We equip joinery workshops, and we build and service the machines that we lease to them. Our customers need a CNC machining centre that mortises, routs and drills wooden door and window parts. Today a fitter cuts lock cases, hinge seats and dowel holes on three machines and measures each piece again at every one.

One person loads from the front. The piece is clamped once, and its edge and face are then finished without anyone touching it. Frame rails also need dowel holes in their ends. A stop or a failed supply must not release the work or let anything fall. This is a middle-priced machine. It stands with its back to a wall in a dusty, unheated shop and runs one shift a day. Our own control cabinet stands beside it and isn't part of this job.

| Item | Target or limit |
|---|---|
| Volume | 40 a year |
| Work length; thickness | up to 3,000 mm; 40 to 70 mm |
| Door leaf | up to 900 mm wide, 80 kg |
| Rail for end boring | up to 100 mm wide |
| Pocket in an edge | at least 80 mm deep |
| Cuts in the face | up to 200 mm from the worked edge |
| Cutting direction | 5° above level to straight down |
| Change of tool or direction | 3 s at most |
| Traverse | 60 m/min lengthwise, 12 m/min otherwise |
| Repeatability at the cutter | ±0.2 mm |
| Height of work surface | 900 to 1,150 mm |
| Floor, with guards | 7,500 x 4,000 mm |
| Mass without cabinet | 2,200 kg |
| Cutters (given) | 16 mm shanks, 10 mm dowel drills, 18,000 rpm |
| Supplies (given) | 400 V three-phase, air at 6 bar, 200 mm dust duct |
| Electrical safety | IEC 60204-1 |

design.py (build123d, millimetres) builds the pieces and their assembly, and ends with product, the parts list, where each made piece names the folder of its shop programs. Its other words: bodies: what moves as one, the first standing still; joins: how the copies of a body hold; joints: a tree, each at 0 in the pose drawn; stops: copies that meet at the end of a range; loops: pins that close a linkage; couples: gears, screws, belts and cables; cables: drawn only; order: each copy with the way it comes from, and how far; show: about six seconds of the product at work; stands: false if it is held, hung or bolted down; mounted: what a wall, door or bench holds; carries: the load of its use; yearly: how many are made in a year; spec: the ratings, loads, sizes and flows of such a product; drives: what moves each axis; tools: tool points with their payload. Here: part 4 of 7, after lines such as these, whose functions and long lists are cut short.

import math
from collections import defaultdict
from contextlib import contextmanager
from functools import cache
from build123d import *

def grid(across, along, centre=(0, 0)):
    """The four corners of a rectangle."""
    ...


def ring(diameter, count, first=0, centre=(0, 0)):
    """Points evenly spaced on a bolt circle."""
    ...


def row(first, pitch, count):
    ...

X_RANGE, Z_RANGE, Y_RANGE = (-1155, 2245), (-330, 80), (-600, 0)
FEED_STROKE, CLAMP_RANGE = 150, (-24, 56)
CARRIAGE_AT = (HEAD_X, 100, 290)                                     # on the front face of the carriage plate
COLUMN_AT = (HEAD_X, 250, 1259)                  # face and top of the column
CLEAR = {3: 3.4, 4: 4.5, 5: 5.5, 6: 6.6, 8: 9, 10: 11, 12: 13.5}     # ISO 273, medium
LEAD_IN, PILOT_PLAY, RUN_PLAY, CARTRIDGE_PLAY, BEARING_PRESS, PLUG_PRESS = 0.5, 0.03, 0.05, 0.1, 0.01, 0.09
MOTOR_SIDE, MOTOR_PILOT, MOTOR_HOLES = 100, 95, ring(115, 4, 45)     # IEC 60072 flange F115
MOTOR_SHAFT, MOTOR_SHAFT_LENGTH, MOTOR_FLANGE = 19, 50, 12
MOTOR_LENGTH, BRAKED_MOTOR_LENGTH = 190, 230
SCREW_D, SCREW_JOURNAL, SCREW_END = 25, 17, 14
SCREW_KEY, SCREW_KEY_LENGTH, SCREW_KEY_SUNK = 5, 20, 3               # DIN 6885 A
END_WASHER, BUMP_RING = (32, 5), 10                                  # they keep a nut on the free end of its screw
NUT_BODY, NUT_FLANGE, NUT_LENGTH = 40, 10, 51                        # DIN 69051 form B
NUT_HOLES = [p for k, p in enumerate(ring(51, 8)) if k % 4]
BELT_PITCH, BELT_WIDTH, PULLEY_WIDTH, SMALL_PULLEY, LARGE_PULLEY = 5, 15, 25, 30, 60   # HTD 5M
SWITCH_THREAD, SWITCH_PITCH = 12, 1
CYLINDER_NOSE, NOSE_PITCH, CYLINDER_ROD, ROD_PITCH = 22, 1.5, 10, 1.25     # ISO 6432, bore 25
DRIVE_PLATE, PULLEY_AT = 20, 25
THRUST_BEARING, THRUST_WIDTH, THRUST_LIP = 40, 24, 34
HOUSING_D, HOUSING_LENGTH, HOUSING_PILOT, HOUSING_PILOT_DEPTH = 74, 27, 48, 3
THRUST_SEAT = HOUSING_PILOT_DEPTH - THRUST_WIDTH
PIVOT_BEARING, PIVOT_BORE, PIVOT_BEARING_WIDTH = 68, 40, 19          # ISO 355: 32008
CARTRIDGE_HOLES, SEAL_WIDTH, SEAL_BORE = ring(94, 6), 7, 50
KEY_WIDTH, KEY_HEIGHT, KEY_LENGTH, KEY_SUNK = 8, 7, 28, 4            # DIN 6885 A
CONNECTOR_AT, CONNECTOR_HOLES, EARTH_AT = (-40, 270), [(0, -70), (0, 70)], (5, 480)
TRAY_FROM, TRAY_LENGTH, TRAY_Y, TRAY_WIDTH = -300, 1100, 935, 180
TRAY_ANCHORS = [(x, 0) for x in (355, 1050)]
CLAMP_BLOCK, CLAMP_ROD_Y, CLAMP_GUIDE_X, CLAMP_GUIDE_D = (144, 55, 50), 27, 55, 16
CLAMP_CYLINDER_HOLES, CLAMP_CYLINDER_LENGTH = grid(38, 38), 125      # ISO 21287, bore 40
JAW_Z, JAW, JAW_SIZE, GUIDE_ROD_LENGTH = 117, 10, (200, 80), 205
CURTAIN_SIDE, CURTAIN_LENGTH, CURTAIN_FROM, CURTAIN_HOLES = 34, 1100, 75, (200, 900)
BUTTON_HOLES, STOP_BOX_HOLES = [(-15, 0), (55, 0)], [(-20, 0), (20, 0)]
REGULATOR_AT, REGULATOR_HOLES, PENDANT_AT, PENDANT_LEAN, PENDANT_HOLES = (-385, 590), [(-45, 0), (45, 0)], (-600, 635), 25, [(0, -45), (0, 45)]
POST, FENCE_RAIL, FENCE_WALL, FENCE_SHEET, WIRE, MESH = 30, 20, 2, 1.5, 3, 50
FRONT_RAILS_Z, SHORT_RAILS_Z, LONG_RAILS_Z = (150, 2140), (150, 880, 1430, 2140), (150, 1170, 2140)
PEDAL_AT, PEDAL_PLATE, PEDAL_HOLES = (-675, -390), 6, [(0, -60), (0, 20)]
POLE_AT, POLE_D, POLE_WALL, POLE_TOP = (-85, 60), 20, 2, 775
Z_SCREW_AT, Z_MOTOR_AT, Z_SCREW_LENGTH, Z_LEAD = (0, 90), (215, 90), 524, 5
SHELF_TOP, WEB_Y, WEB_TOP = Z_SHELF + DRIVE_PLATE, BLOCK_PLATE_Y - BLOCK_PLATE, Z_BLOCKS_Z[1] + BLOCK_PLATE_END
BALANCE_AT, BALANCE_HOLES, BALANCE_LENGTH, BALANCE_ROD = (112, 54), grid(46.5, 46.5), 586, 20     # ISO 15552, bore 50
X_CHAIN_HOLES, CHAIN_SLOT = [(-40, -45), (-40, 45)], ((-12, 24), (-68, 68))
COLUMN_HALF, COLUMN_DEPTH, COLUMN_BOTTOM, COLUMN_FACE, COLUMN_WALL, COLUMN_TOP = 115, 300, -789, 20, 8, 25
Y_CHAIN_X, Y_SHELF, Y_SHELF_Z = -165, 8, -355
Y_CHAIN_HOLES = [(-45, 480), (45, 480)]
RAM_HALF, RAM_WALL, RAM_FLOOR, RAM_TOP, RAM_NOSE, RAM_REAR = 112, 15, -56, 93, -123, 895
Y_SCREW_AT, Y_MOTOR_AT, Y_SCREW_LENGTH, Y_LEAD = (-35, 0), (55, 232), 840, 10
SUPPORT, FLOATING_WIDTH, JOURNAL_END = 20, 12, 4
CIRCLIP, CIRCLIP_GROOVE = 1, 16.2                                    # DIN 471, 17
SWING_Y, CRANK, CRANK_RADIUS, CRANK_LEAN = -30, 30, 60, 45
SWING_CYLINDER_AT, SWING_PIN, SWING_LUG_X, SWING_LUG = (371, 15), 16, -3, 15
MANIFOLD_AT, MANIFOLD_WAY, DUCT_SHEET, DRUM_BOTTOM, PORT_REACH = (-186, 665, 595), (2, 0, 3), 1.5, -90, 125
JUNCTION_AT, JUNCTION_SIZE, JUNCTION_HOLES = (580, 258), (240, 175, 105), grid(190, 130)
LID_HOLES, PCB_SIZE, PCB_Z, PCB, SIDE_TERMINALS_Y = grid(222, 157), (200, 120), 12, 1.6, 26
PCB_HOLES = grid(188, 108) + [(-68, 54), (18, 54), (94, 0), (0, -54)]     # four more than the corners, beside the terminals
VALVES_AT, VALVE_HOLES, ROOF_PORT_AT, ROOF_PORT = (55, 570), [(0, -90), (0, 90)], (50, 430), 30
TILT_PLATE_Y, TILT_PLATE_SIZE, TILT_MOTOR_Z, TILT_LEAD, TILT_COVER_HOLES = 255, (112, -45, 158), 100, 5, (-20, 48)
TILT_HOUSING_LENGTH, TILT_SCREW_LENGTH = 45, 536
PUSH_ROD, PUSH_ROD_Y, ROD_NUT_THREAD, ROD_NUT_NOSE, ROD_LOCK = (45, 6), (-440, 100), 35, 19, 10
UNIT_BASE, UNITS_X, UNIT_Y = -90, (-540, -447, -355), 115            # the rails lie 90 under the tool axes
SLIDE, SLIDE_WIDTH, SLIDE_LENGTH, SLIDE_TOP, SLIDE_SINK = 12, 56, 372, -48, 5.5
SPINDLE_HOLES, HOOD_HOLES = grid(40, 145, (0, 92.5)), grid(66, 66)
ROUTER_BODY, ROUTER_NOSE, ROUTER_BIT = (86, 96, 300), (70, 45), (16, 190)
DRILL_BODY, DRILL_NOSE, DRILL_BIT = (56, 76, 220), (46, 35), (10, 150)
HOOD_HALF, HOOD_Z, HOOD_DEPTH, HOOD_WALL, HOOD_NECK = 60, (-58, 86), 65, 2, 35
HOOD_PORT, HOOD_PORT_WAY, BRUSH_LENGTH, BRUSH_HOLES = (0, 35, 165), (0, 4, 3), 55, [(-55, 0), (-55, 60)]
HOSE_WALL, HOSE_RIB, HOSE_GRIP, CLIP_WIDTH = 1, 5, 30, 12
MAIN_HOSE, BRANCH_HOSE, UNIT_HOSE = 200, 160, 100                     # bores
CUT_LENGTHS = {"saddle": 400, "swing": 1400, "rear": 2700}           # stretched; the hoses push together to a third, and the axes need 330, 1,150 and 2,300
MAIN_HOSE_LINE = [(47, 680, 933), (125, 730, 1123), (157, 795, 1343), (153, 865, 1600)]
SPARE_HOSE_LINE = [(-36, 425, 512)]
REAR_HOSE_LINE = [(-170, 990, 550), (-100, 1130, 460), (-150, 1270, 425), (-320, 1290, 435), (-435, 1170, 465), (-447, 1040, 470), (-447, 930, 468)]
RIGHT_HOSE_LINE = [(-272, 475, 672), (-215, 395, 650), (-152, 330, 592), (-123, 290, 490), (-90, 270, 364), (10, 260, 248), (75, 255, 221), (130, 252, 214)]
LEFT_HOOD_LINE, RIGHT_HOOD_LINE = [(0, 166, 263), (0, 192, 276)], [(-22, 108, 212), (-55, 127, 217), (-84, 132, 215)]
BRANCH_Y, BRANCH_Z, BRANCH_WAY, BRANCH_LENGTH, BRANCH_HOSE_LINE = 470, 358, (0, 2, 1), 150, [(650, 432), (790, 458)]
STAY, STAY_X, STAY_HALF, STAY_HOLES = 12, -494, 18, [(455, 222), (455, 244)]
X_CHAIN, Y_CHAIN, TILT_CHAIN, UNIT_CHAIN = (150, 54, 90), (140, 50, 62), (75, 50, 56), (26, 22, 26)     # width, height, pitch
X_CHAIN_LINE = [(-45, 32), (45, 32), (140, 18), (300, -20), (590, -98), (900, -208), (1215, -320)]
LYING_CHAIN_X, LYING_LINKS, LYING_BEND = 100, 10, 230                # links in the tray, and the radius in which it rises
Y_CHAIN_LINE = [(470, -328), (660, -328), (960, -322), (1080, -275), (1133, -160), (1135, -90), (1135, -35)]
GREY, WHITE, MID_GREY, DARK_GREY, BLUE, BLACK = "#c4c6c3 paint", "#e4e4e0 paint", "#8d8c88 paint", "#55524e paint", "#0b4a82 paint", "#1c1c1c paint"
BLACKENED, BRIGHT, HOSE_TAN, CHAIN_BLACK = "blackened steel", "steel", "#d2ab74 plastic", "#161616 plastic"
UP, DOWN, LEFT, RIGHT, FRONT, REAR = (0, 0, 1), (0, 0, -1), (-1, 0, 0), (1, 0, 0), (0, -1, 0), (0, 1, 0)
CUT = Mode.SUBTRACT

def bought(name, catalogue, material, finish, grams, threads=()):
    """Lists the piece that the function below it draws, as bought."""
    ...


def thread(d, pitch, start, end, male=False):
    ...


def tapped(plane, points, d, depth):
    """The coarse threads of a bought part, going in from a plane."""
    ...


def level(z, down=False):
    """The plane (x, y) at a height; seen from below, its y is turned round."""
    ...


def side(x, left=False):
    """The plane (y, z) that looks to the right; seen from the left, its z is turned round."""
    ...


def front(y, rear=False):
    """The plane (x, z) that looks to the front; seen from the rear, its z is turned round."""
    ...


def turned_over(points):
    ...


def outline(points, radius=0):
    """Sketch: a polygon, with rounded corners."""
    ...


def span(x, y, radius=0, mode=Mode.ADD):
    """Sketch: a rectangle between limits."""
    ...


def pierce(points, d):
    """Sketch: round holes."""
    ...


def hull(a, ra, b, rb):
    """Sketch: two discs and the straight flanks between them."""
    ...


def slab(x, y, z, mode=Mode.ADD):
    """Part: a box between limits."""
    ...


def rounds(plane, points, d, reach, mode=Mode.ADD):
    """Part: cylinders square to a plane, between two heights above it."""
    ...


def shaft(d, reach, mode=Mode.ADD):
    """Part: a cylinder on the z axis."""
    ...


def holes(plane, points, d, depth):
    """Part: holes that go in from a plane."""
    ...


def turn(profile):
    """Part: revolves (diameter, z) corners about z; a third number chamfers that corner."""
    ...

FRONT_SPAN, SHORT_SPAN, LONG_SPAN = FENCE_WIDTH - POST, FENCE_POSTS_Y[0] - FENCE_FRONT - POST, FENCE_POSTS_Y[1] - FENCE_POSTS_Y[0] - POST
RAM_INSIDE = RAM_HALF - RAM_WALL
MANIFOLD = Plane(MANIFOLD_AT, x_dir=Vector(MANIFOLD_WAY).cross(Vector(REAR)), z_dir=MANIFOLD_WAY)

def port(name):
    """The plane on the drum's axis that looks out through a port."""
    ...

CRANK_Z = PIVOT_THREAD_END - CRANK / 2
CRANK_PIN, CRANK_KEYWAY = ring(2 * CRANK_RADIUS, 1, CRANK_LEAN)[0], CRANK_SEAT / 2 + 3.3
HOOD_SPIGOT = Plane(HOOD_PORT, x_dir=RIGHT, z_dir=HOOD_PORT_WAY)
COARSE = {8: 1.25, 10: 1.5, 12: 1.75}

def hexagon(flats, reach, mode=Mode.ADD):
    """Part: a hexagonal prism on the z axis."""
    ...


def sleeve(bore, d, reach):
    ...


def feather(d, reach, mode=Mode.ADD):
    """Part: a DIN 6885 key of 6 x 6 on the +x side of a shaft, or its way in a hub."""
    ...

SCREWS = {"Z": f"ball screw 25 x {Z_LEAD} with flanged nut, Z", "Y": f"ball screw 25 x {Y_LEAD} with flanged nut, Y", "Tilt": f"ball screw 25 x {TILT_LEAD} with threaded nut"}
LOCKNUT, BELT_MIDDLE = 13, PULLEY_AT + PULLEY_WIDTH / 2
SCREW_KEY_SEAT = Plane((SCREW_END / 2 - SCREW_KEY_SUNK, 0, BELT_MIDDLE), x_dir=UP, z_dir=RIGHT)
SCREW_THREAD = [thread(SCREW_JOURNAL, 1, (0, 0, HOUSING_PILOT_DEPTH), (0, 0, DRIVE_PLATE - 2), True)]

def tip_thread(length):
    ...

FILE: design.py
def ball_screw(length, journal=0, neck=0):
    """Its drive plate's inner face is z = 0. Its end has a keyway for the pulley; its tip has a journal, or a thread for the end washer."""
    end, collar = PULLEY_AT + PULLEY_WIDTH, DRIVE_PLATE - 2
    tight, groove, tip = SCREW_JOURNAL + BEARING_PRESS, -length - CIRCLIP - 0.1, -length - JOURNAL_END * bool(journal)
    tail = [(SCREW_D, journal - length), (tight, journal - length), (tight, -length), (CIRCLIP_GROOVE, -length), (CIRCLIP_GROOVE, groove),
            (SCREW_JOURNAL, groove), (SCREW_JOURNAL, tip, LEAD_IN)] if journal else [(SCREW_D, tip + neck, 1)]
    tail += [(SCREW_JOURNAL, tip + neck), (SCREW_JOURNAL, tip, LEAD_IN)] if neck else []
    with BuildPart() as part:
        turn([(0, end), (SCREW_END, end, LEAD_IN), (SCREW_END, collar), (SCREW_JOURNAL, collar), (SCREW_JOURNAL, THRUST_SEAT), (SCREW_D, THRUST_SEAT), *tail, (0, tip)])
        with BuildSketch(SCREW_KEY_SEAT):
            SlotOverall(SCREW_KEY_LENGTH, SCREW_KEY)
        extrude(amount=SCREW_KEY, mode=CUT)
        if not journal:
            holes(level(tip, down=True), [(0, 0)], 8, 20)
    return part.part


def parallel_key(length, width, height):
    with BuildPart() as part:
        with BuildSketch():
            SlotOverall(length, width)
        extrude(amount=height)
    return part.part


@bought("Screw key", "parallel key DIN 6885 A 5 x 5 x 20", "steel", BRIGHT, 4)
def make_screw_key():
    return parallel_key(SCREW_KEY_LENGTH, SCREW_KEY, SCREW_KEY)


@bought("Z screw", SCREWS["Z"], "steel", BRIGHT, 1900, SCREW_THREAD + tip_thread(Z_SCREW_LENGTH))
def make_z_screw():
    return ball_screw(Z_SCREW_LENGTH, neck=BUMP_RING)


@bought("Y screw", SCREWS["Y"], "steel", BRIGHT, 2800, SCREW_THREAD)
def make_y_screw():
    return ball_screw(Y_SCREW_LENGTH, FLOATING_WIDTH)


@bought("Tilt screw", SCREWS["Tilt"], "steel", BRIGHT, 1940, SCREW_THREAD + tip_thread(TILT_SCREW_LENGTH))
def make_tilt_screw():
    return ball_screw(TILT_SCREW_LENGTH)


def ball_nut():
    """Its flange stands on z = 0."""
    with BuildPart() as part:
        with BuildSketch():
            Circle(31)
            Rectangle(48, 62, mode=Mode.INTERSECT)
            pierce(NUT_HOLES, CLEAR[6])
        extrude(amount=NUT_FLANGE)
        shaft(NUT_BODY - PILOT_PLAY, (NUT_FLANGE - NUT_LENGTH, 0))
        shaft(SCREW_D + RUN_PLAY, (NUT_FLANGE - NUT_LENGTH, NUT_FLANGE), CUT)
    return part.part


@bought("Z nut", SCREWS["Z"], "steel", BRIGHT, 420)
def make_z_nut():
    return ball_nut()


@bought("Y nut", SCREWS["Y"], "steel", BRIGHT, 420)
def make_y_nut():
    return ball_nut()


@bought("Tilt nut", SCREWS["Tilt"], "steel", BRIGHT, 400, [thread(ROD_NUT_THREAD, 1.5, (0, 0, 0), (0, 0, -ROD_NUT_NOSE), True)])
def make_tilt_nut():
    bore = SCREW_D + RUN_PLAY
    with BuildPart() as part:
        turn([(bore, -ROD_NUT_NOSE), (ROD_NUT_THREAD, -ROD_NUT_NOSE), (ROD_NUT_THREAD, 0), (43, 0), (43, 45, 1), (bore, 45)])
    return part.part


THRUST_PAIR = "sealed angular contact ball bearings 7203, matched pair, 17 x 40 x 24"


@bought("Thrust outer ring", THRUST_PAIR, "steel", BRIGHT, 80)
def make_thrust_outer_ring():
    return sleeve(30 + RUN_PLAY, THRUST_BEARING, (THRUST_SEAT, HOUSING_PILOT_DEPTH))


@bought("Thrust inner ring", THRUST_PAIR, "steel", BRIGHT, 50)
def make_thrust_inner_ring():
    return sleeve(SCREW_JOURNAL, 30, (THRUST_SEAT, HOUSING_PILOT_DEPTH))


def slotted_nut(bore, d, height):
    with BuildPart() as part:
        with BuildSketch():
            Circle(d / 2)
            pierce([(0, 0)], bore)
            with PolarLocations(d / 2, 4):
                Rectangle(4, 5, mode=CUT)
        extrude(amount=height)
    return part.part


@bought("Screw locknut", "precision locknut M17x1", "steel", BLACKENED, 35, [thread(SCREW_JOURNAL, 1, (0, 0, 0), (0, 0, LOCKNUT))])
def make_screw_locknut():
    return slotted_nut(SCREW_JOURNAL, 28, LOCKNUT)


SET_SCREW = 8


def pulley_d(teeth):
    return teeth * BELT_PITCH / math.pi - 1.1


def pulley(teeth, bore):
    d, top = pulley_d(teeth), PULLEY_AT + PULLEY_WIDTH
    with BuildPart() as part:
        with BuildSketch(level(PULLEY_AT)):
            Circle(d / 2)
            pierce(ring(d - 1, teeth, 180 / teeth), 3)
        extrude(amount=PULLEY_WIDTH)
        for z in (PULLEY_AT, top - 2) if teeth == SMALL_PULLEY else ():
            shaft(d + 8, (z, z + 2))
        shaft(bore, (PULLEY_AT, top), CUT)
        if bore == MOTOR_SHAFT:
            feather(bore, (PULLEY_AT, top), CUT)
        else:
            slab((0, bore / 2 + 2.3), (-SCREW_KEY / 2, SCREW_KEY / 2), (PULLEY_AT, top), CUT)
        holes(side(d / 2), [(0, BELT_MIDDLE)], 5, d / 2)
    return part.part


def pulley_thread(teeth, bore):
    return [thread(5, 0.8, (pulley_d(teeth) / 2, 0, BELT_MIDDLE), (bore / 2, 0, BELT_MIDDLE))]


@bought("Motor pulley", "timing pulley HTD 5M-15, 30 teeth, bore 19 with keyway", "aluminium", "aluminium", 110, pulley_thread(SMALL_PULLEY, MOTOR_SHAFT))
def make_motor_pulley():
    return pulley(SMALL_PULLEY, MOTOR_SHAFT)


@bought("Small pulley", "timing pulley HTD 5M-15, 30 teeth, bore 14 with keyway", "aluminium", "aluminium", 115, pulley_thread(SMALL_PULLEY, SCREW_END))
def make_small_pulley():
    return pulley(SMALL_PULLEY, SCREW_END)


@bought("Large pulley", "timing pulley HTD 5M-15, 60 teeth, no flanges, bore 14 with keyway", "aluminium", "aluminium", 470, pulley_thread(LARGE_PULLEY, SCREW_END))
def make_large_pulley():
    return pulley(LARGE_PULLEY, SCREW_END)


# Each motor as seen from its screw's pulley end
Z_MOTOR_OFFSET = (Z_MOTOR_AT[0] - Z_SCREW_AT[0], Z_SCREW_AT[1] - Z_MOTOR_AT[1])
Y_MOTOR_OFFSET = (Y_MOTOR_AT[0] - Y_SCREW_AT[0], Y_SCREW_AT[1] - Y_MOTOR_AT[1])
TILT_MOTOR_OFFSET = (0, -TILT_MOTOR_Z)


def belt(motor_at, teeth):
    """Its back; the teeth aren't drawn"""
    radii = pulley_d(teeth) / 2, pulley_d(SMALL_PULLEY) / 2
    with BuildPart() as part:
        for back, mode in ((2, Mode.ADD), (0, CUT)):
            with BuildSketch(level(BELT_MIDDLE)):
                hull((0, 0), radii[0] + back, motor_at, radii[1] + back)
            extrude(amount=BELT_WIDTH / 2, both=True, mode=mode)
    return part.part


@bought("Z belt", "timing belt HTD 580-5M-15", "rubber CR", "black rubber", 35)
def make_z_belt():
    return belt(Z_MOTOR_OFFSET, SMALL_PULLEY)


@bought("Y belt", "timing belt HTD 725-5M-15", "rubber CR", "black rubber", 45)
def make_y_belt():
    return belt(Y_MOTOR_OFFSET, LARGE_PULLEY)


@bought("Tilt belt", "timing belt HTD 350-5M-15", "rubber CR", "black rubber", 20)
def make_tilt_belt():
    return belt(TILT_MOTOR_OFFSET, SMALL_PULLEY)


# ================================================================ Pivot bearings, from the shoulder of their housing outward
TAPER = "taper roller bearing 32008, 40 x 68 x 19"
CUP_WIDTH, RACE = 14.5, (57, 63)


@bought("Pivot cup", TAPER, "steel", BRIGHT, 90)
def make_pivot_cup():
    with BuildPart() as part:
        turn([(RACE[0] + RUN_PLAY, 0), (PIVOT_BEARING, 0, LEAD_IN), (PIVOT_BEARING, CUP_WIDTH), (RACE[1] + RUN_PLAY, CUP_WIDTH)])
    return part.part


@bought("Pivot cone", TAPER, "steel", BRIGHT, 190)
def make_pivot_cone():
    with BuildPart() as part:
        turn([(PIVOT_BORE, 0), (RACE[0], 0), (RACE[1], CUP_WIDTH), (54, PIVOT_BEARING_WIDTH), (PIVOT_BORE, PIVOT_BEARING_WIDTH)])
    return part.part


@bought("Pivot seal", "radial shaft seal 50 x 68 x 7", "rubber NBR", "black rubber", 20)
def make_pivot_seal():
    with BuildPart() as part:
        turn([(SEAL_BORE - 0.4, 2), (64, 4), (64, 0), (PIVOT_BEARING + 0.3, 0), (PIVOT_BEARING + 0.3, SEAL_WIDTH), (SEAL_BORE + 4, SEAL_WIDTH)])
    return part.part


DUST_RING = 0.3


@bought("Dust ring", "sheet steel sealing ring for bearing 32008", "steel", "zinc steel", 7)
def make_dust_ring():
    """It is clamped to the inner cone, and its lip runs on the cup."""
    lip = CUP_WIDTH - PIVOT_BEARING_WIDTH + 0.1
    with BuildPart() as part:
        turn([(PIVOT_BORE, 0), (65.4, 0), (65.4, lip), (66, lip), (66, DUST_RING), (PIVOT_BORE, DUST_RING)])
    return part.part


@bought("Pivot locknut", "self-locking locknut KM8, M40x1.5", "steel", BLACKENED, 85, [thread(PIVOT_BORE, 1.5, (0, 0, 0), (0, 0, 9))])
def make_pivot_locknut():
    return slotted_nut(PIVOT_BORE, 58, 9)


@bought("Crank key", "parallel key DIN 6885 A 8 x 7 x 28", "steel", BRIGHT, 11)
def make_crank_key():
    return parallel_key(KEY_LENGTH, KEY_WIDTH, KEY_HEIGHT)


# ================================================================ Motors: a servo's shaft points to +z, its plugs lie on +y
SERVO, BRAKED_SERVO = "brushless servo motor 400 V, 5.5 N m, 3000 rpm, with resolver", "brushless servo motor 400 V, 4 N m, 3000 rpm, with resolver and 24 V brake"
PLUGS_X, PLUG_Y, PLUG_LENGTH, ROTOR_GAP = (-17, 17), 72, 72, 0.5
SERVO_CORE = (48, -125, -35)                                         # the magnet pack: diameter, from, to


def servo(length):
    half = MOTOR_SIDE / 2
    with BuildPart() as part:
        with BuildSketch():
            RectangleRounded(MOTOR_SIDE, MOTOR_SIDE, 5)
            pierce(MOTOR_HOLES, CLEAR[8])
        extrude(amount=-MOTOR_FLANGE)
        shaft(MOTOR_PILOT - PILOT_PLAY, (0, 3))
        for size, start, end in ((MOTOR_SIDE - 2, MOTOR_FLANGE, length - 40), (MOTOR_SIDE - 6, length - 40, length)):
            with BuildSketch(level(-start)):
                Rectangle(size, size)
                with Locations(*grid(MOTOR_SIDE, MOTOR_SIDE)):
                    RectangleRounded(35, 35, 7, mode=CUT)
            extrude(amount=start - end)
        rounds(front(0, rear=True), [(x, length - 20) for x in PLUGS_X], 24, (half - 5, PLUG_Y))
        rounds(Plane.XY, [(x, PLUG_Y) for x in PLUGS_X], 26, (5 - length, PLUG_LENGTH - length))
        rotor_room(Plane.XY, MOTOR_SHAFT, SERVO_CORE, 3)
    return part.part


def rotor_room(plane, d, core, front_face):
    """Part: the air gap round a rotor's core, and the bore for its shaft."""
    rounds(plane, [(0, 0)], core[0] + 2 * ROTOR_GAP, (core[1] - RUN_PLAY, core[2] + RUN_PLAY), CUT)
    rounds(plane, [(0, 0)], d + RUN_PLAY, (core[1] - 16, front_face), CUT)


def rotor_corners(d, core):
    return [(0, core[1] - 15), (d, core[1] - 15), (d, core[1]), (core[0], core[1]), (core[0], core[2]), (d, core[2])]


def servo_rotor():
    with BuildPart() as part:
        turn([*rotor_corners(MOTOR_SHAFT, SERVO_CORE), (MOTOR_SHAFT, MOTOR_SHAFT_LENGTH, LEAD_IN), (0, MOTOR_SHAFT_LENGTH)])
        feather(MOTOR_SHAFT, (10, MOTOR_SHAFT_LENGTH - 3))
    return part.part


@bought("Servo stator", SERVO, "aluminium", "#9d9e9b paint", 5200)
def make_servo_stator():
    return servo(MOTOR_LENGTH)


@bought("Servo rotor", SERVO, "steel", BRIGHT, 1400)
def make_servo_rotor():
    return servo_rotor()


@bought("Braked stator", BRAKED_SERVO, "aluminium", "#77787a paint", 5900)
def make_braked_stator():
    return servo(BRAKED_MOTOR_LENGTH)


@bought("Braked rotor", BRAKED_SERVO, "steel", BRIGHT, 1400)
def make_braked_rotor():
    return servo_rotor()


ROUTER, DRILL = "spindle motor 380 V, 3.3 kW, 18000 rpm, with ER32 collet", "spindle motor 380 V, 0.75 kW, 18000 rpm, with ER20 collet"
TERMINAL_BOX, SHANK_DEPTH, COLLET = (80, 42), 40, 35                 # the box's length and height
ROUTER_CORE, DRILL_CORE, NUT_LIP, NUT_GRIP = (46, -180, -40), (32, -140, -40), 8, 15
ER32, ER20 = (50, 40), (34, 25)                                      # DIN 6499: the nut and its thread
SPINDLE_THREADS = tapped(level(SLIDE_TOP, down=True), turned_over(SPINDLE_HOLES), 6, 15)


def spindle(body, nose, core, hood):
    """A finned motor on its feet, with its nose, fan cowl and terminal box."""
    (width, height, length), box = body, TERMINAL_BOX
    with BuildPart() as part:
        with BuildSketch(front(0)):
            RectangleRounded(width, height, 4)
        extrude(amount=-length)
        slab((-SLIDE_WIDTH / 2, SLIDE_WIDTH / 2), (0, SPINDLE_HOLES[1][1] + 20), (SLIDE_TOP, 0))
        with BuildSketch(front(22)):
            with Locations(*[(x, z) for x in (-width / 2, width / 2) for z in row(-24, 12, 5)]):
                Rectangle(8, 5)
            with Locations(*[(x, height / 2) for x in row(-width / 4, width / 4, 3)]):
                Rectangle(6, 8)
        extrude(amount=70 - length, mode=CUT)
        rounds(front(0), [(0, 0)], nose[0], (0, nose[1]))
        with BuildSketch(level(height / 2 - 5)):
            span((5 - width / 2, width / 2 - 5), (length - 60 - box[0], length - 60), 6)
        extrude(amount=box[1] + 5)
        lid, middle = level(height / 2 + box[1]), (0, length - 60 - box[0] / 2)
        with BuildSketch(lid.offset(-6)), Locations(middle):  # the seam of the box's lid
            Rectangle(width, box[0] + 2)
            RectangleRounded(width - 12, box[0] - 2, 5, mode=CUT)
        extrude(amount=1, mode=CUT)
        heads = grid(width - 24, box[0] - 14, middle)
        holes(lid, heads, 9, 3)
        rounds(lid, heads, 7, (-3, -0.5))
        rotor_room(front(0), nose[0] / 2, core, nose[1])
        holes(level(SLIDE_TOP, down=True), turned_over(SPINDLE_HOLES), 6, 15)
        if hood:
            holes(front(0), HOOD_HOLES, 5, 14)
    return part.part


def spindle_rotor(nose, core, shank, collet):
    """Along z from the motor's face; its end is threaded for the collet's nut."""
    d, end, screw = nose[0] / 2, nose[1] + COLLET - NUT_LIP, collet[1]
    with BuildPart() as part:
        turn([*rotor_corners(d, core), (d, end - NUT_GRIP), (screw, end - NUT_GRIP), (screw, end), (shank + 6, end), (shank + 1, end + NUT_LIP - SHANK_DEPTH), (0, end + NUT_LIP - SHANK_DEPTH)])
    return part.part


def collet_nut(nose, shank, collet):
    """The nut with the collet that is clipped into it."""
    (d, screw), end = collet, nose[1] + COLLET
    back = end - NUT_LIP
    with BuildPart() as part:
        turn([(shank, end), (d, end, 3), (d, back - NUT_GRIP), (screw, back - NUT_GRIP), (screw, back + 1), (shank + 5.9, back + 1), (shank + 5.9, back), (shank + 2, back - 25), (shank, back - 25)])
        with BuildSketch(level(end)):
            with PolarLocations(d / 2, 6):
                Rectangle(5, 5)
        extrude(amount=-12, mode=CUT)
    return part.part


def collet_thread(nose, collet, male):
    end = nose[1] + COLLET - NUT_LIP
    return [thread(collet[1], 1.5, (0, 0, end - NUT_GRIP), (0, 0, end), male)]


def cutter(nose, bit):
    """Two flutes, along z from the motor's face."""
    d, tip = bit
    with BuildPart() as part:
        turn([(0, nose[1] + COLLET - SHANK_DEPTH), (d, nose[1] + COLLET - SHANK_DEPTH), (d, tip, 1), (0, tip)])
        with BuildSketch(level(tip)):
            with PolarLocations(0, 2):
                span((0.08 * d, d), (0.08 * d, d))
        extrude(amount=nose[1] + COLLET + 12 - tip, mode=CUT)
    return part.part


@bought("Router stator", ROUTER, "aluminium", "#8f9092 paint", 7200, SPINDLE_THREADS + tapped(front(0), HOOD_HOLES, 5, 14))
def make_router_stator():
    return spindle(ROUTER_BODY, ROUTER_NOSE, ROUTER_CORE, hood=True)


@bought("Router rotor", ROUTER, "steel", BLACKENED, 2600, collet_thread(ROUTER_NOSE, ER32, True))
def make_router_rotor():
    return spindle_rotor(ROUTER_NOSE, ROUTER_CORE, ROUTER_BIT[0], ER32)


@bought("Router collet", "ER32 collet 16, clipped into its clamp nut", "steel", BLACKENED, 200, collet_thread(ROUTER_NOSE, ER32, False))
def make_router_collet():
    return collet_nut(ROUTER_NOSE, ROUTER_BIT[0], ER32)


@bought("Router bit", "carbide mortising cutter 16 x 150", "steel", BRIGHT, 200)
def make_router_bit():
    return cutter(ROUTER_NOSE, ROUTER_BIT)


@bought("Drill stator", DRILL, "aluminium", "#3a3b3d paint", 3000, SPINDLE_THREADS)
def make_drill_stator():
    return spindle(DRILL_BODY, DRILL_NOSE, DRILL_CORE, hood=False)


@bought("Drill rotor", DRILL, "steel", BLACKENED, 950, collet_thread(DRILL_NOSE, ER20, True))
def make_drill_rotor():
    return spindle_rotor(DRILL_NOSE, DRILL_CORE, DRILL_BIT[0], ER20)


@bought("Drill collet", "ER20 collet 10, clipped into its clamp nut", "steel", BLACKENED, 90, collet_thread(DRILL_NOSE, ER20, False))
def make_drill_collet():
    return collet_nut(DRILL_NOSE, DRILL_BIT[0], ER20)


@bought("Drill bit", "carbide dowel drill 10 x 120", "steel", BRIGHT, 60)
def make_drill_bit():
    return cutter(DRILL_NOSE, DRILL_BIT)


# ================================================================ Air cylinders: the rod points to +z
ROUND_CYLINDER, ROUND_LENGTH = f"pneumatic cylinder ISO 6432, 25 x {FEED_STROKE}, with adjustable cushions, magnet piston and flow restrictors", FEED_STROKE + 70
ROD_SHOULDER, ROD_TIP, PORT_Y = 28, 50, 28
ROUND_PORTS = [(0, 12), (0, ROUND_LENGTH - 12)]


@bought("Round barrel", ROUND_CYLINDER, "stainless steel", "stainless steel", 300, [thread(CYLINDER_NOSE, NOSE_PITCH, (0, 0, 0), (0, 0, CYLINDER_NOSE), True)])
def make_round_barrel():
    end = -ROUND_LENGTH
    with BuildPart() as part:
        turn([(0, end), (30, end, 1), (30, end + 24), (27, end + 24), (27, -24), (30, -24), (30, 0), (CYLINDER_NOSE, 0), (CYLINDER_NOSE, CYLINDER_NOSE, 1), (0, CYLINDER_NOSE)])
        rounds(front(0, rear=True), ROUND_PORTS, 12, (0, PORT_Y))
        shaft(CYLINDER_ROD + RUN_PLAY, (end + 30, CYLINDER_NOSE), CUT)
    return part.part


@bought("Round rod", ROUND_CYLINDER, "steel", "chrome", 150, [thread(CYLINDER_ROD, ROD_PITCH, (0, 0, ROD_SHOULDER), (0, 0, ROD_TIP), True)])
def make_round_rod():
    with BuildPart() as part:
        shaft(CYLINDER_ROD, (30 - ROUND_LENGTH, ROD_TIP))
    return part.part


def profile_barrel(size, reach, cap):
    """Part: an extruded tube between two square end caps."""
    with BuildSketch(level(reach[0]), mode=Mode.PRIVATE) as tube:
        RectangleRounded(size - 4, size - 4, 8)
        with PolarLocations(size / 2 - 2, 4):
            Rectangle(8, 6, mode=CUT)
    extrude(tube.sketch, amount=reach[1] - reach[0])
    with BuildSketch(level(reach[0]), level(reach[1] - cap), mode=Mode.PRIVATE) as caps:
        RectangleRounded(size, size, 4)
    extrude(caps.sketch, amount=cap)


CLAMP_ROD_TOP = JAW_Z + CLAMP_BLOCK[2] / 2
CLAMP_ROD_EXTRA = CLAMP_ROD_TOP + CLAMP_RANGE[0] - 7                 # the plain rod stands out 7; a longer one is a catalogue option
CLAMP_CYLINDER, CLAMP_ROD_D, CLAMP_BARREL = f"pneumatic cylinder ISO 21287, 40 x 80, with its rod extended by {CLAMP_ROD_EXTRA:.0f}", 12, 54


@bought("Clamp barrel", CLAMP_CYLINDER, "aluminium", "aluminium", 650, tapped(level(0), CLAMP_CYLINDER_HOLES, 6, 16))
def make_clamp_barrel():
    with BuildPart() as part:
        profile_barrel(CLAMP_BARREL, (-CLAMP_CYLINDER_LENGTH, 0), 18)
        holes(level(0), CLAMP_CYLINDER_HOLES, 6, 16)
        holes(level(0), [(0, 0)], CLAMP_ROD_D + RUN_PLAY, CLAMP_CYLINDER_LENGTH - 15)
    return part.part


@bought("Clamp piston", CLAMP_CYLINDER, "steel", "chrome", 220, tapped(level(CLAMP_ROD_TOP), [(0, 0)], 8, 18))
def make_clamp_piston():
    with BuildPart() as part:
        shaft(CLAMP_ROD_D, (15 - CLAMP_CYLINDER_LENGTH - CLAMP_RANGE[0], CLAMP_ROD_TOP))
        holes(level(CLAMP_ROD_TOP), [(0, 0)], 8, 18)
    return part.part


BALANCE_CYLINDER, BALANCE_BARREL = "pneumatic cylinder ISO 15552, 50 x 480", 64
BALANCE_REACH = COLUMN_AT[2] - COLUMN_TOP - CARRIAGE_AT[2] - SHELF_TOP


@bought("Balance barrel", BALANCE_CYLINDER, "aluminium", "aluminium", 2800, tapped(level(0, down=True), BALANCE_HOLES, 8, 17))
def make_balance_barrel():
    with BuildPart() as part:
        profile_barrel(BALANCE_BARREL, (0, BALANCE_LENGTH), 30)
        holes(level(0, down=True), BALANCE_HOLES, 8, 17)
        holes(level(BALANCE_LENGTH), [(0, 0)], BALANCE_ROD + RUN_PLAY, BALANCE_LENGTH - 30)
    return part.part


@bought("Balance piston", BALANCE_CYLINDER, "steel", "chrome", 1500, [thread(16, 1.5, (0, 0, BALANCE_REACH), (0, 0, BALANCE_REACH + 22), True)])
def make_balance_piston():
    foot = 50 - Z_RANGE[0]
    with BuildPart() as part:
        turn([(0, foot), (BALANCE_ROD, foot), (BALANCE_ROD, BALANCE_REACH), (16, BALANCE_REACH), (16, BALANCE_REACH + 22, 1), (0, BALANCE_REACH + 22)])
    return part.part


SWING_CYLINDER, SWING_BARREL = "pneumatic cylinder ISO 15552, 63 x 100, cushioned, with magnet piston, swivel eye, long fork and elbows", (75, 32, 253)
SWING_PIN_AT = (SWING_Y + CRANK_PIN[0], CRANK_PIN[1])
SWING_REACH, CRANK_X, FORK_CHEEK, FORK_PLAY = math.dist(SWING_CYLINDER_AT, SWING_PIN_AT), RAM_HALF + CRANK_Z, 6, 0.2
FORK_SLOT, FORK_PIN, FORK_THREAD = CRANK / 2 + FORK_PLAY, 40, 14
SWING_PORTS, ELBOW = [(SWING_BARREL[0] / 2 + 7, z) for z in (SWING_BARREL[1] + 16, SWING_BARREL[2] - 16)], 12


@bought("Swing barrel", SWING_CYLINDER, "aluminium", "aluminium", 2100)
def make_swing_barrel():
    """Its eye lies on the x axis, between the lug and the ram's side."""
    size, start, end = SWING_BARREL
    eye = (SWING_LUG_X + SWING_LUG + FORK_PLAY - CRANK_X, RAM_INSIDE - FORK_PLAY - CRANK_X)
    with BuildPart() as part:
        profile_barrel(size, (start, end), 32)
        slab((-20, 20), (-12, 12), (0, start))
        rounds(Plane.YZ, [(0, 0)], 32, eye)
        rounds(Plane.YZ, [(0, 0)], SWING_PIN, eye, CUT)
        holes(level(end), [(0, 0)], BALANCE_ROD + RUN_PLAY, end - start - 30)
        for x, z in SWING_PORTS:
            rounds(Plane.YZ, [(0, z)], ELBOW + 2, (size / 2 - 1, x + ELBOW / 2 + 1))
            rounds(front(0, rear=True), [(x, -z)], ELBOW, (0, ELBOW + 4))
    return part.part


@bought("Swing piston", SWING_CYLINDER, "steel", "chrome", 900,
        [thread(12, COARSE[12], (FORK_SLOT, 0, SWING_REACH), (FORK_SLOT + FORK_THREAD, 0, SWING_REACH))])
def make_swing_piston():
    half, pin, boss = FORK_SLOT + FORK_CHEEK, [(0, SWING_REACH)], (FORK_SLOT + FORK_PLAY - FORK_PIN, FORK_SLOT + FORK_THREAD)
    with BuildPart() as part:
        shaft(BALANCE_ROD - RUN_PLAY, (SWING_BARREL[1] + 38, SWING_REACH - 70))
        slab((-half, half), (-10, 10), (SWING_REACH - 77, SWING_REACH))
        rounds(Plane.YZ, pin, 32, boss)
        slab((-FORK_SLOT, FORK_SLOT), (-16, 16), (SWING_REACH - 66, SWING_REACH + 16), CUT)
        rounds(Plane.YZ, pin, SWING_PIN, (boss[0], 0), CUT)
        rounds(Plane.YZ, pin, 12, (0, boss[1]), CUT)
    return part.part


# ================================================================ Switches, boxes and air service; the boxes and the valve block are screwed down on z = 0
SWITCH_LENGTH = 60


@bought("Home switch", "inductive proximity switch M12x1, 4 mm range, 24 V PNP", "brass", "nickel", 30, [thread(SWITCH_THREAD, SWITCH_PITCH, (0, 0, 0), (0, 0, SWITCH_LENGTH - 8), True)])
def make_home_switch():
    """Its sensing face is z = 0."""
    with BuildPart() as part:
        turn([(0, 0), (SWITCH_THREAD, 0), (SWITCH_THREAD, SWITCH_LENGTH - 8), (9, SWITCH_LENGTH - 8), (9, SWITCH_LENGTH), (0, SWITCH_LENGTH)])
    return part.part


REED, REED_LEAD = "reed switch 24 V, two wires", 2.5
CLIP_REEDS, SLOT_REEDS, SLOT_REED_FLOOR = (36, ROUND_LENGTH - 36), (92, 177), SWING_BARREL[0] / 2 - 6


@bought("Clip switch", f"{REED}, on a snap-on clip for a round cylinder of bore 25", "PA6", "#1e1f21 plastic", 8)
def make_clip_switch():
    """Tells one end of a feed's stroke"""
    with BuildPart() as part:
        shaft(30, (-6, 6))
        slab((-4, 4), (12, 22), (-9, 9))
        shaft(27, (-9, 9), CUT)
        slab((-13, 13), (-15, 0), (-6, 6), CUT)
    return part.part


@bought("Slot switch", f"{REED}, with a spring clip for a cylinder's slot", "PA6", "#1e1f21 plastic", 8)
def make_slot_switch():
    """Tells one end of the swing"""
    with BuildPart() as part:
        slab((-3, 3), (-SLOT_REED_FLOOR - 5, -SLOT_REED_FLOOR), (-14, 14))
    return part.part


ENCLOSURE, BOX_WALL, LID = "die-cast enclosure IP54, 240 x 175 x 105, with cable entries", 4, 12
BOX_RIM = JUNCTION_SIZE[2] - LID
BOX_ENTRIES, GLAND, GLAND_HEIGHT, SIGNAL_CABLE = [(x, 24) for x in row(-80, 40, 5)], 20, 24, 8
BOX_ROOF = front(JUNCTION_SIZE[1] / 2, rear=True)


@bought("Junction box", ENCLOSURE, "aluminium", "#8b8d8e paint", 1500, tapped(level(BOX_RIM), LID_HOLES, 4, 14) + tapped(level(PCB_Z), PCB_HOLES, 3, 8)
        + [thread(GLAND, 1.5, BOX_ROOF.from_local_coords((x, -z, 0)), BOX_ROOF.from_local_coords((x, -z, -BOX_WALL))) for x, z in BOX_ENTRIES])
def make_junction_box():
    length, width, _ = JUNCTION_SIZE
    with BuildPart() as part:
        with BuildSketch():
            RectangleRounded(length, width, 8)
        extrude(amount=BOX_RIM)
        with BuildSketch(level(BOX_WALL)):
            Rectangle(length - 2 * BOX_WALL, width - 2 * BOX_WALL)
            pierce(LID_HOLES, 18)
        extrude(amount=BOX_RIM, mode=CUT)
        rounds(Plane.XY, PCB_HOLES, 7, (0, PCB_Z))
        holes(level(PCB_Z), PCB_HOLES, 3, 8)
        holes(level(BOX_RIM), LID_HOLES, 4, 14)
        holes(level(BOX_WALL), JUNCTION_HOLES, CLEAR[5], BOX_WALL)
        holes(BOX_ROOF, turned_over(BOX_ENTRIES), GLAND, BOX_WALL)
    return part.part


@bought("Junction lid", ENCLOSURE.replace("die-cast", "lid of die-cast"), "aluminium", "#8b8d8e paint", 500)
def make_junction_lid():
    """Its gasket isn't drawn"""
    with BuildPart() as part:
        with BuildSketch():
            RectangleRounded(*JUNCTION_SIZE[:2], 8)
            pierce(LID_HOLES, CLEAR[4])
        extrude(amount=LID)
        chamfer(faces().sort_by(Axis.Z)[-1].outer_wire().edges(), 3)
    return part.part


@bought("Cable gland", "cable gland M20x1.5, with a seal for one cable or several leads", "PA6", "#55585a plastic", 9, [thread(GLAND, 1.5, (0, 0, 0), (0, 0, -8), True)])
def make_cable_gland():
    with BuildPart() as part:
        turn([(0, -8), (GLAND, -8), (GLAND, 8), (23, 8), (23, GLAND_HEIGHT, 4), (0, GLAND_HEIGHT)])
        hexagon(24, (0, 5))
        shaft(SIGNAL_CABLE + 0.4, (-8, GLAND_HEIGHT), CUT)
    return part.part


VALVES_Y, VALVE_FOOT, VALVE_TOP = row(-64, 32, 5), 20, 58


@bought("Valve block", "valve terminal, five 5/3 valves with two 24 V 1 W coils and two pilot-operated check valves each", "aluminium", "#3c3d40 paint", 1500)
def make_valve_block():
    """With no current or no air, each valve centres and its check valves shut."""
    with BuildPart() as part:
        slab((-35, 35), (-100, 100), (0, VALVE_FOOT))
        for y in VALVES_Y:
            slab((-42, 42), (y - 11, y + 11), (VALVE_FOOT, VALVE_TOP))
        holes(level(VALVE_FOOT), VALVE_HOLES, CLEAR[5], VALVE_FOOT)
    return part.part


REGULATOR_OUT, PRESSURE_SWITCH = 32, (62, 88)

@bought("Filter regulator", "filter regulator lubricator G1/2, 0.5 to 10 bar, with gauge and pressure switch", "aluminium", "#b9bab6 paint", 1300, tapped(level(0, down=True), REGULATOR_HOLES, 5, 12))
def make_filter_regulator():
    axis = Plane((0, 0, REGULATOR_OUT), x_dir=RIGHT, z_dir=FRONT)
    with BuildPart() as part:
        slab((-62, 62), (-26, 26), (0, 2 * REGULATOR_OUT - 6))
        slab(PRESSURE_SWITCH, (-20, 20), (REGULATOR_OUT - 14, REGULATOR_OUT + 14))
        rounds(axis, [(-30, 0), (30, 0)], 44, (0, 115))
        rounds(axis, [(-30, 0), (30, 0)], 12, (0, 126))
        rounds(axis, [(-30, 0)], 40, (-78, 0))
        rounds(axis, [(30, 0)], 22, (-50, 0))
        rounds(Plane.XY, [(-30, 0)], 46, (0, 2 * REGULATOR_OUT + 16))
        holes(level(0, down=True), REGULATOR_HOLES, 5, 12)
    return part.part


def switch_box(size, screws, buttons=(), button=(24, 10)):
    with BuildPart() as part:
        with BuildSketch():
            RectangleRounded(*size[:2], 7)
        extrude(amount=size[2])
        chamfer(faces().sort_by(Axis.Z)[-1].edges(), 3)
        if buttons:
            rounds(level(size[2]), buttons, 29, (0, 4))
            rounds(level(size[2]), buttons, button[0], (button[1] - 8, button[1]))
            rounds(level(size[2]), buttons, 20, (0, button[1]))
        holes(level(0, down=True), screws, 5, 14)
    return part.part


BUTTON_BOX, STOP_BOX, PENDANT_BOX = (150, 68, 55), (68, 68, 55), (80, 135, 40)


@bought("Button box", "control station with three push buttons, 24 V", "PC", "#2d3a40 plastic", 350, tapped(level(0, down=True), BUTTON_HOLES, 5, 14))
def make_button_box():
    return switch_box(BUTTON_BOX, BUTTON_HOLES, [(x, 0) for x in row(-45, 45, 3)])


@bought("Stop button", "emergency stop station, two NC contacts, 24 V", "PC", "#c8281e plastic", 180, tapped(level(0, down=True), STOP_BOX_HOLES, 5, 14))
def make_stop_button():
    return switch_box(STOP_BOX, STOP_BOX_HOLES, [(0, 0)], (40, 26))


@bought("Pendant", "hand-held jog box 24 V, with its lead", "ABS", "#e2e2de plastic", 300, tapped(level(0, down=True), PENDANT_HOLES, 5, 14))
def make_pendant():
    return switch_box(PENDANT_BOX, PENDANT_HOLES)


@bought("Light curtain", "safety light curtain type 4, 24 V, 1100 long, with fixed blanking", "aluminium", "#151515 paint", 1500,
        tapped(level(0, down=True), [(x, 0) for x in CURTAIN_HOLES], 5, 12))
def make_light_curtain():
    """The beams that the end table's leg stands in are taught as blanked; any other beam stops the machine, and so does the leg's absence."""
    with BuildPart() as part:
        with BuildSketch(Plane.YZ):
            span((-CURTAIN_SIDE / 2, CURTAIN_SIDE / 2), (0, CURTAIN_SIDE), 4)
            with Locations((-CURTAIN_SIDE / 2, CURTAIN_SIDE / 2), (CURTAIN_SIDE / 2, CURTAIN_SIDE / 2)):
                Rectangle(2, 16, mode=CUT)
        extrude(amount=CURTAIN_LENGTH)
        holes(level(0, down=True), [(x, 0) for x in CURTAIN_HOLES], 5, 12)
    return part.part


CONNECTOR_HEIGHT = 70


@bought("Base connector", "heavy-duty modular connector, size 48, for power, signals and air", "aluminium", "#85878a paint", 900)
def make_base_connector():
    with BuildPart() as part:
        with BuildSketch():
            RectangleRounded(100, 160, 6)
            pierce(CONNECTOR_HOLES, CLEAR[6])
        extrude(amount=6)
        with BuildSketch():
            RectangleRounded(90, 120, 10)
        extrude(amount=CONNECTOR_HEIGHT)
    return part.part


@bought("Pedal", "foot switch with guard hood, 24 V", "aluminium", "#d9ad25 paint", 1400, tapped(level(0, down=True), turned_over(PEDAL_HOLES), 6, 12))
def make_pedal():
    with BuildPart() as part:
        for wall, mode in ((0, Mode.ADD), (4, CUT)):
            with BuildSketch(front(-92)):
                outline([(wall - 66, wall * 3.5), (66 - wall, wall * 3.5), (62 - wall, 128 - wall), (wall - 62, 128 - wall)])
                fillet(vertices().group_by(Axis.Y)[-1], 26 - wall)
            extrude(amount=wall - 130, mode=mode)
        with BuildSketch(side(-42)):
            outline([(-75, 10), (140, 10), (140, 0), (150, 0), (150, 62), (90, 78), (36, 78), (36, 52), (-75, 30)])
        extrude(amount=84)
        holes(level(0, down=True), turned_over(PEDAL_HOLES), 6, 12)
    return part.part


POLE_SOCKET, POLE_BOX = 25, (66, 66, 66)


@bought("Pole button", "push button in a pole-top box, 24 V", "PC", "#a9aaa8 plastic", 200, [thread(5, 0.8, (0, POLE_BOX[1] / 2, 12), (0, POLE_D / 2, 12))])
def make_pole_button():
    with BuildPart() as part:
        with BuildSketch():
            RectangleRounded(*POLE_BOX[:2], 6)
        extrude(amount=POLE_BOX[2])
        shaft(28, (POLE_BOX[2], POLE_BOX[2] + 10))
        shaft(POLE_D + 0.2, (0, POLE_SOCKET), CUT)
        holes(front(POLE_BOX[1] / 2, rear=True), [(0, -12)], 5, POLE_BOX[1] / 2)
    return part.part


# ================================================================ Fence mesh, hoses and energy chains
def mesh(width, height):
    """Its wires are drawn square and in one plane"""
    counts = round(width / MESH), round(height / MESH)
    pitch = (width - WIRE) / counts[0], (height - WIRE) / counts[1]
    opening = Wire.make_rect(pitch[0] - WIRE, pitch[1] - WIRE)
    openings = [opening.moved(place) for place in GridLocations(*pitch, *counts).local_locations]
    with BuildPart() as part:
        extrude(Face(Wire.make_rect(width, height), openings), amount=WIRE, dir=UP, clean=False)
    return part.part


MESHES = {"Front mesh": (FRONT_SPAN, 660), "Short upper mesh": (SHORT_SPAN, SHORT_RAILS_Z[3] - SHORT_RAILS_Z[2]),
          "Short lower mesh": (SHORT_SPAN, SHORT_RAILS_Z[1] - SHORT_RAILS_Z[0]),
          "Long upper mesh": (LONG_SPAN, LONG_RAILS_Z[2] - LONG_RAILS_Z[1]), "Long lower mesh": (LONG_SPAN, LONG_RAILS_Z[1] - LONG_RAILS_Z[0])}


def welded_mesh(name):
    width, height = MESHES[name]
    return bought(name, f"welded wire mesh {MESH} x {MESH} x {WIRE}, {width} x {height}", "mild steel S235", WHITE, round(width * height * 0.0022))


@welded_mesh("Front mesh")
def make_front_mesh():
    return mesh(*MESHES["Front mesh"])


@welded_mesh("Short upper mesh")
def make_short_upper_mesh():
    return mesh(*MESHES["Short upper mesh"])


@welded_mesh("Short lower mesh")
def make_short_lower_mesh():
    return mesh(*MESHES["Short lower mesh"])


@welded_mesh("Long upper mesh")
def make_long_upper_mesh():
    return mesh(*MESHES["Long upper mesh"])


@welded_mesh("Long lower mesh")
def make_long_lower_mesh():
    return mesh(*MESHES["Long lower mesh"])


def hose(bore, pitch, start, line, end=None):
    """A ribbed hose with a smooth cuff on each spigot; start and end are the spigots' roots, looking into it."""
    first = start.from_local_coords((0, 0, HOSE_GRIP))
    points = [first, *map(Vector, line)] + ([end.from_local_coords((0, 0, HOSE_GRIP))] if end else [])
    path = Edge.make_spline(points, tangents=[start.z_dir, -end.z_dir if end else (points[-1] - points[-2]).normalized()], scale=False)
    count, across, stations = 2 * round(path.length / pitch), start.x_dir, []
    for k in range(count + 1):
        way = path.tangent_at(k / count)
        across = (across - way * across.dot(way)).normalized()
        stations.append(Plane(path.position_at(k / count), x_dir=across, z_dir=way))
    planes, root = [start, *stations] + ([stations[-1].offset(HOSE_GRIP)] if end else []), bore / 2 + HOSE_WALL
    outside = [Wire.make_circle(root + (HOSE_RIB if k % 2 == 0 and 0 < k <= count else 0), plane) for k, plane in enumerate(planes)]
    inside = [Wire.make_circle(bore / 2, plane) for k, plane in enumerate(planes) if k % 2 or not 0 < k <= count]
    walls = [face for rings in (outside, inside) for face in Shell.make_loft(rings, ruled=True).faces()]
    with BuildPart() as part:
        add(Solid(Shell(walls + [Face(outside[k], [inside[k]]) for k in (0, -1)])).fix(), clean=False)
    return part.part


def on_manifold(name):
    """The plane where a hose begins, looking outward."""
    return Plane(MANIFOLD.location * (Location() if name == "Main" else port(name).location)).offset(PORT_REACH)


BRANCH_AT = Plane(((UNITS_X[0] + UNITS_X[2]) / 2, BRANCH_Y, BRANCH_Z), x_dir=RIGHT, z_dir=BRANCH_WAY)
BRANCH_SPREAD = (UNITS_X[2] - UNITS_X[0]) / 2
PU_HOSE = "compressible polyurethane spiral hose, bore"


@bought("Main hose", f"{PU_HOSE} {MAIN_HOSE}", "TPU", HOSE_TAN, 2300)
def make_main_hose():
    return hose(MAIN_HOSE, 28, on_manifold("Main"), MAIN_HOSE_LINE)


@bought("Spare hose", f"{PU_HOSE} {BRANCH_HOSE}, stub", "TPU", HOSE_TAN, 350)
def make_spare_hose():
    return hose(BRANCH_HOSE, 24, on_manifold("Spare"), [], SPARE_END)


SPARE_END = Plane(SPARE_HOSE_LINE[0], z_dir=-on_manifold("Spare").z_dir).offset(-HOSE_GRIP)


@bought("Rear hose", f"{PU_HOSE} {BRANCH_HOSE}, {CUT_LENGTHS['rear']} long, its end on the ram", "TPU", "#b08f5e plastic", 1900)
def make_rear_hose():
    return hose(BRANCH_HOSE, 24, on_manifold("Rear"), REAR_HOSE_LINE)


@bought("Branch hose", f"{PU_HOSE} {BRANCH_HOSE}, {CUT_LENGTHS['rear']} long, its end on the saddle", "TPU", "#cfc8ba plastic", 600)
def make_branch_hose():
    return hose(BRANCH_HOSE, 24, BRANCH_AT, [(BRANCH_AT.origin.X, y, z) for y, z in BRANCH_HOSE_LINE])


@bought("Right hose", f"{PU_HOSE} {UNIT_HOSE}, {CUT_LENGTHS['swing']} long, its end on the ram", "TPU", HOSE_TAN, 650)
def make_right_hose():
    return hose(UNIT_HOSE, 18, on_manifold("Right"), RIGHT_HOSE_LINE)


@bought("Left hood hose", f"{PU_HOSE} {UNIT_HOSE}, {CUT_LENGTHS['saddle']} long, its end on a saddle hood", "TPU", HOSE_TAN, 170)
def make_left_hood_hose():
    return hose(UNIT_HOSE, 18, HOOD_SPIGOT, LEFT_HOOD_LINE)


@bought("Leg cuff", f"{PU_HOSE} {UNIT_HOSE}, {CUT_LENGTHS['saddle']} long, its end on the Y piece", "TPU", HOSE_TAN, 20)
def make_leg_cuff():
    return sleeve(UNIT_HOSE, UNIT_HOSE + 2 * HOSE_WALL, (0, HOSE_GRIP))


@bought("Right hood hose", f"{PU_HOSE} {UNIT_HOSE}, {CUT_LENGTHS['swing']} long, its end on the swing hood", "TPU", HOSE_TAN, 150)
def make_right_hood_hose():
    return hose(UNIT_HOSE, 18, HOOD_SPIGOT, RIGHT_HOOD_LINE)


def clip(bore):
    d, reach = bore + 2 * HOSE_WALL, ((HOSE_GRIP - CLIP_WIDTH) / 2, (HOSE_GRIP + CLIP_WIDTH) / 2)
    with BuildPart() as part:
        shaft(d + 2, reach)
        slab((d / 2 - 1, d / 2 + 10), (-11, 11), reach)
        shaft(d, reach, CUT)
    return part.part


@bought("Main clip", "worm-drive hose clip 190-210", "stainless steel", "stainless steel", 60)
def make_main_clip():
    return clip(MAIN_HOSE)


@bought("Branch clip", "worm-drive hose clip 150-170", "stainless steel", "stainless steel", 50)
def make_branch_clip():
    return clip(BRANCH_HOSE)


@bought("Unit clip", "worm-drive hose clip 90-110", "stainless steel", "stainless steel", 30)
def make_unit_clip():
    return clip(UNIT_HOSE)


@bought("Spare band", "wide band hose clip 160, padded", "PA6", "#e8eaee plastic", 300)
def make_spare_band():
    d = BRANCH_HOSE + 2 * HOSE_WALL
    with BuildPart() as part:
        turn([(d, 0), (d + 14, 0), (d + 30, 12), (d + 24, 22), (d + 36, 34), (d + 32, 44), (d + 38, 56), (d + 34, 56), (d + 18, HOSE_GRIP - 6), (d, HOSE_GRIP - 6)])
    return part.part


@bought("Spare cap", "duct end cap 160", "steel", "#7a5424 paint", 250)
def make_spare_cap():
    d = BRANCH_HOSE
    with BuildPart() as part:
        turn([(0, -28), (0.5 * d, -24), (0.85 * d, -12), (d + 4, 0), (d, 0), (d, HOSE_GRIP), (d - 2, HOSE_GRIP), (d - 2, 1), (0, 1)])
    return part.part


@bought("Hose branch", f"duct Y piece {BRANCH_HOSE} to 2 x {UNIT_HOSE}, with a lug", "steel", WHITE, 1100)
def make_hose_branch():
    lug_y, legs = STAY_HOLES[0][0], BRANCH_AT.offset(-BRANCH_LENGTH)
    with BuildPart() as part:
        slab((STAY_X + STAY, STAY_X + STAY + 3), (lug_y - STAY_HALF, lug_y + STAY_HALF), (STAY_HOLES[0][1] - 10, BRANCH_Z - 30))
        holes(side(STAY_X + STAY + 3), STAY_HOLES, CLEAR[6], 3)
        for wall, mode in ((0, Mode.ADD), (1.5, CUT)):
            rounds(BRANCH_AT, [(0, 0)], BRANCH_HOSE - 2 * wall, (-20, HOSE_GRIP), mode)
            with BuildSketch(BRANCH_AT.offset(-20)):
                Circle(BRANCH_HOSE / 2 - wall)
            with BuildSketch(legs.offset(wall)):
                SlotCenterToCenter(2 * BRANCH_SPREAD, UNIT_HOSE + 8 - 2 * wall)
            loft(ruled=True, mode=mode)
            rounds(legs, [(-BRANCH_SPREAD, 0), (BRANCH_SPREAD, 0)], UNIT_HOSE - 2 * wall, (-HOSE_GRIP, 2 * wall), mode)
    return part.part


BRUSH_STRIP = 10
BRUSH_THREADS = [t for plane, points in ((side(HOOD_HALF - HOOD_WALL), BRUSH_HOLES), (side(HOOD_WALL - HOOD_HALF, left=True), turned_over(BRUSH_HOLES)))
                 for t in tapped(plane, points, 4, BRUSH_STRIP)]


@bought("Hood brush", "strip brush, nylon bristles 55 long, bent to a U", "PA6", "#9c1418 plastic", 150, BRUSH_THREADS)
def make_hood_brush():
    half, top, low = HOOD_HALF - HOOD_WALL, HOOD_Z[1] - HOOD_WALL, -20
    tufts = [(x, z) for x in (-half + 3, half - 3) for z in row(low + 6, 12, 8)] + [(x, top - 8) for x in row(-42, 12, 8)]
    with BuildPart() as part:
        with BuildSketch(front(-HOOD_DEPTH)):
            span((-half, half), (low, top))
            span((BRUSH_STRIP - half, half - BRUSH_STRIP), (low, top - BRUSH_STRIP), mode=CUT)
        extrude(amount=-20)
        with BuildSketch(front(-HOOD_DEPTH)):
            with Locations(*tufts):
                RegularPolygon(9, 4)
        extrude(amount=BRUSH_LENGTH)
        holes(side(half), BRUSH_HOLES, 4, BRUSH_STRIP)
        holes(side(-half, left=True), turned_over(BRUSH_HOLES), 4, BRUSH_STRIP)
    return part.part


# Each chain is screwed down at both ends, where combs grip its cables. It is drawn as it lies, with the link that holds its fixed end;
# the X chain is drawn in two lengths, one with each end. The links don't roll, and their pins aren't drawn
CHAIN_FOOT, CHAIN_CHEEK, CHAIN_PLAY = 4, 3, 0.1


def chain_joints(line, size):
    path = Edge.make_spline([Vector(p) for p in line], tangents=[(Vector(b) - Vector(a)).normalized() for a, b in (line[:2], line[-2:])], scale=False)
    count = round(path.length / size[2])
    return [path.position_at(k / count) for k in range(count + 1)]


def chain(plane, joints, size):
    """Part: side links and cross bars between joints on a plane. The first link has no bars."""
    width, height, pitch = size
    cheek, links = height / 12, list(zip(joints, joints[1:]))
    for first, offset in ((0, width / 2 - cheek), (1, width / 2 - 2 * cheek)):
        with BuildSketch(plane.offset(offset), plane.offset(-offset - cheek), mode=Mode.PRIVATE) as sides:
            for a, b in links[first::2]:
                SlotCenterPoint((a + b) / 2, b, height - first)
        extrude(sides.sketch, amount=cheek)
    with BuildSketch(plane, mode=Mode.PRIVATE) as bars:
        for a, b in links[1:]:
            with Locations(Location((a + b) / 2, math.degrees(math.atan2(b.Y - a.Y, b.X - a.X)))):
                with Locations((0, height / 2 - cheek), (0, cheek - height / 2)):
                    Rectangle(0.42 * pitch, 0.8 * cheek)
    extrude(bars.sketch, amount=width / 2 - cheek / 2, both=True)


def chain_name(size, use):
    return f"energy chain {size[0]} x {size[1]}, pitch {size[2]}, {use}"


@bought("X chain", chain_name(X_CHAIN, "3,060 long, its upper run"), "PA6-GF30", CHAIN_BLACK, 4300)
def make_x_chain():
    with BuildPart() as part:
        chain(Plane.XZ, chain_joints(X_CHAIN_LINE, X_CHAIN), X_CHAIN)
        slab((-65, -15), (-X_CHAIN[0] / 2, X_CHAIN[0] / 2), (0, CHAIN_FOOT))
        for y in (-X_CHAIN[0] / 2, X_CHAIN[0] / 2 - 3):
            slab((-65, -15), (y, y + 3), (0, 20))
        holes(level(CHAIN_FOOT), X_CHAIN_HOLES, CLEAR[6], CHAIN_FOOT)
    return part.part


LYING_JOINTS = [Vector(x, X_CHAIN[1] / 2) for x in row(-X_CHAIN[2] / 2, X_CHAIN[2], LYING_LINKS + 1)]
LYING_JOINTS += [LYING_JOINTS[-1] + Vector(x, z + LYING_BEND) for x, z in ring(2 * LYING_BEND, 16, -90)[1:9]]


@bought("Lying chain", chain_name(X_CHAIN, "3,060 long, its lower run and bend"), "PA6-GF30", CHAIN_BLACK, 5100)
def make_lying_chain():
    with BuildPart() as part:
        chain(Plane.XZ, LYING_JOINTS, X_CHAIN)
        slab((-65, -25), (-X_CHAIN[0] / 2, X_CHAIN[0] / 2), (0, CHAIN_FOOT))
        holes(level(CHAIN_FOOT), [(TRAY_FROM + TRAY_ANCHORS[0][0] - LYING_CHAIN_X, 0)], CLEAR[8], CHAIN_FOOT)
    return part.part


@bought("Y chain", chain_name(Y_CHAIN, "Y axis"), "PA6-GF30", CHAIN_BLACK, 2400)
def make_y_chain():
    half, foot = Y_CHAIN[0] / 2, (Y_CHAIN_HOLES[0][1] - 15, Y_CHAIN_HOLES[0][1] + 15)
    with BuildPart() as part:
        chain(Plane.YZ, chain_joints(Y_CHAIN_LINE, Y_CHAIN), Y_CHAIN)
        slab((-half, half), foot, (Y_SHELF_Z, Y_SHELF_Z + CHAIN_FOOT))
        holes(level(Y_SHELF_Z + CHAIN_FOOT), Y_CHAIN_HOLES, CLEAR[6], CHAIN_FOOT)
    return part.part


def chain_end(size, length, screws, d):
    """An end bracket, whose foot lies about the origin; its cheeks reach back along -x round the last link."""
    width, height, _ = size
    half = width / 2 + CHAIN_PLAY
    with BuildPart() as part:
        slab((-length / 2, length / 2), (-half, half), (0, CHAIN_FOOT))
        for y in (-half - CHAIN_CHEEK, half):
            slab((-length / 2 - 0.9 * height, length / 2), (y, y + CHAIN_CHEEK), (0, height))
        holes(level(CHAIN_FOOT), screws, CLEAR[d], CHAIN_FOOT)
    return part.part
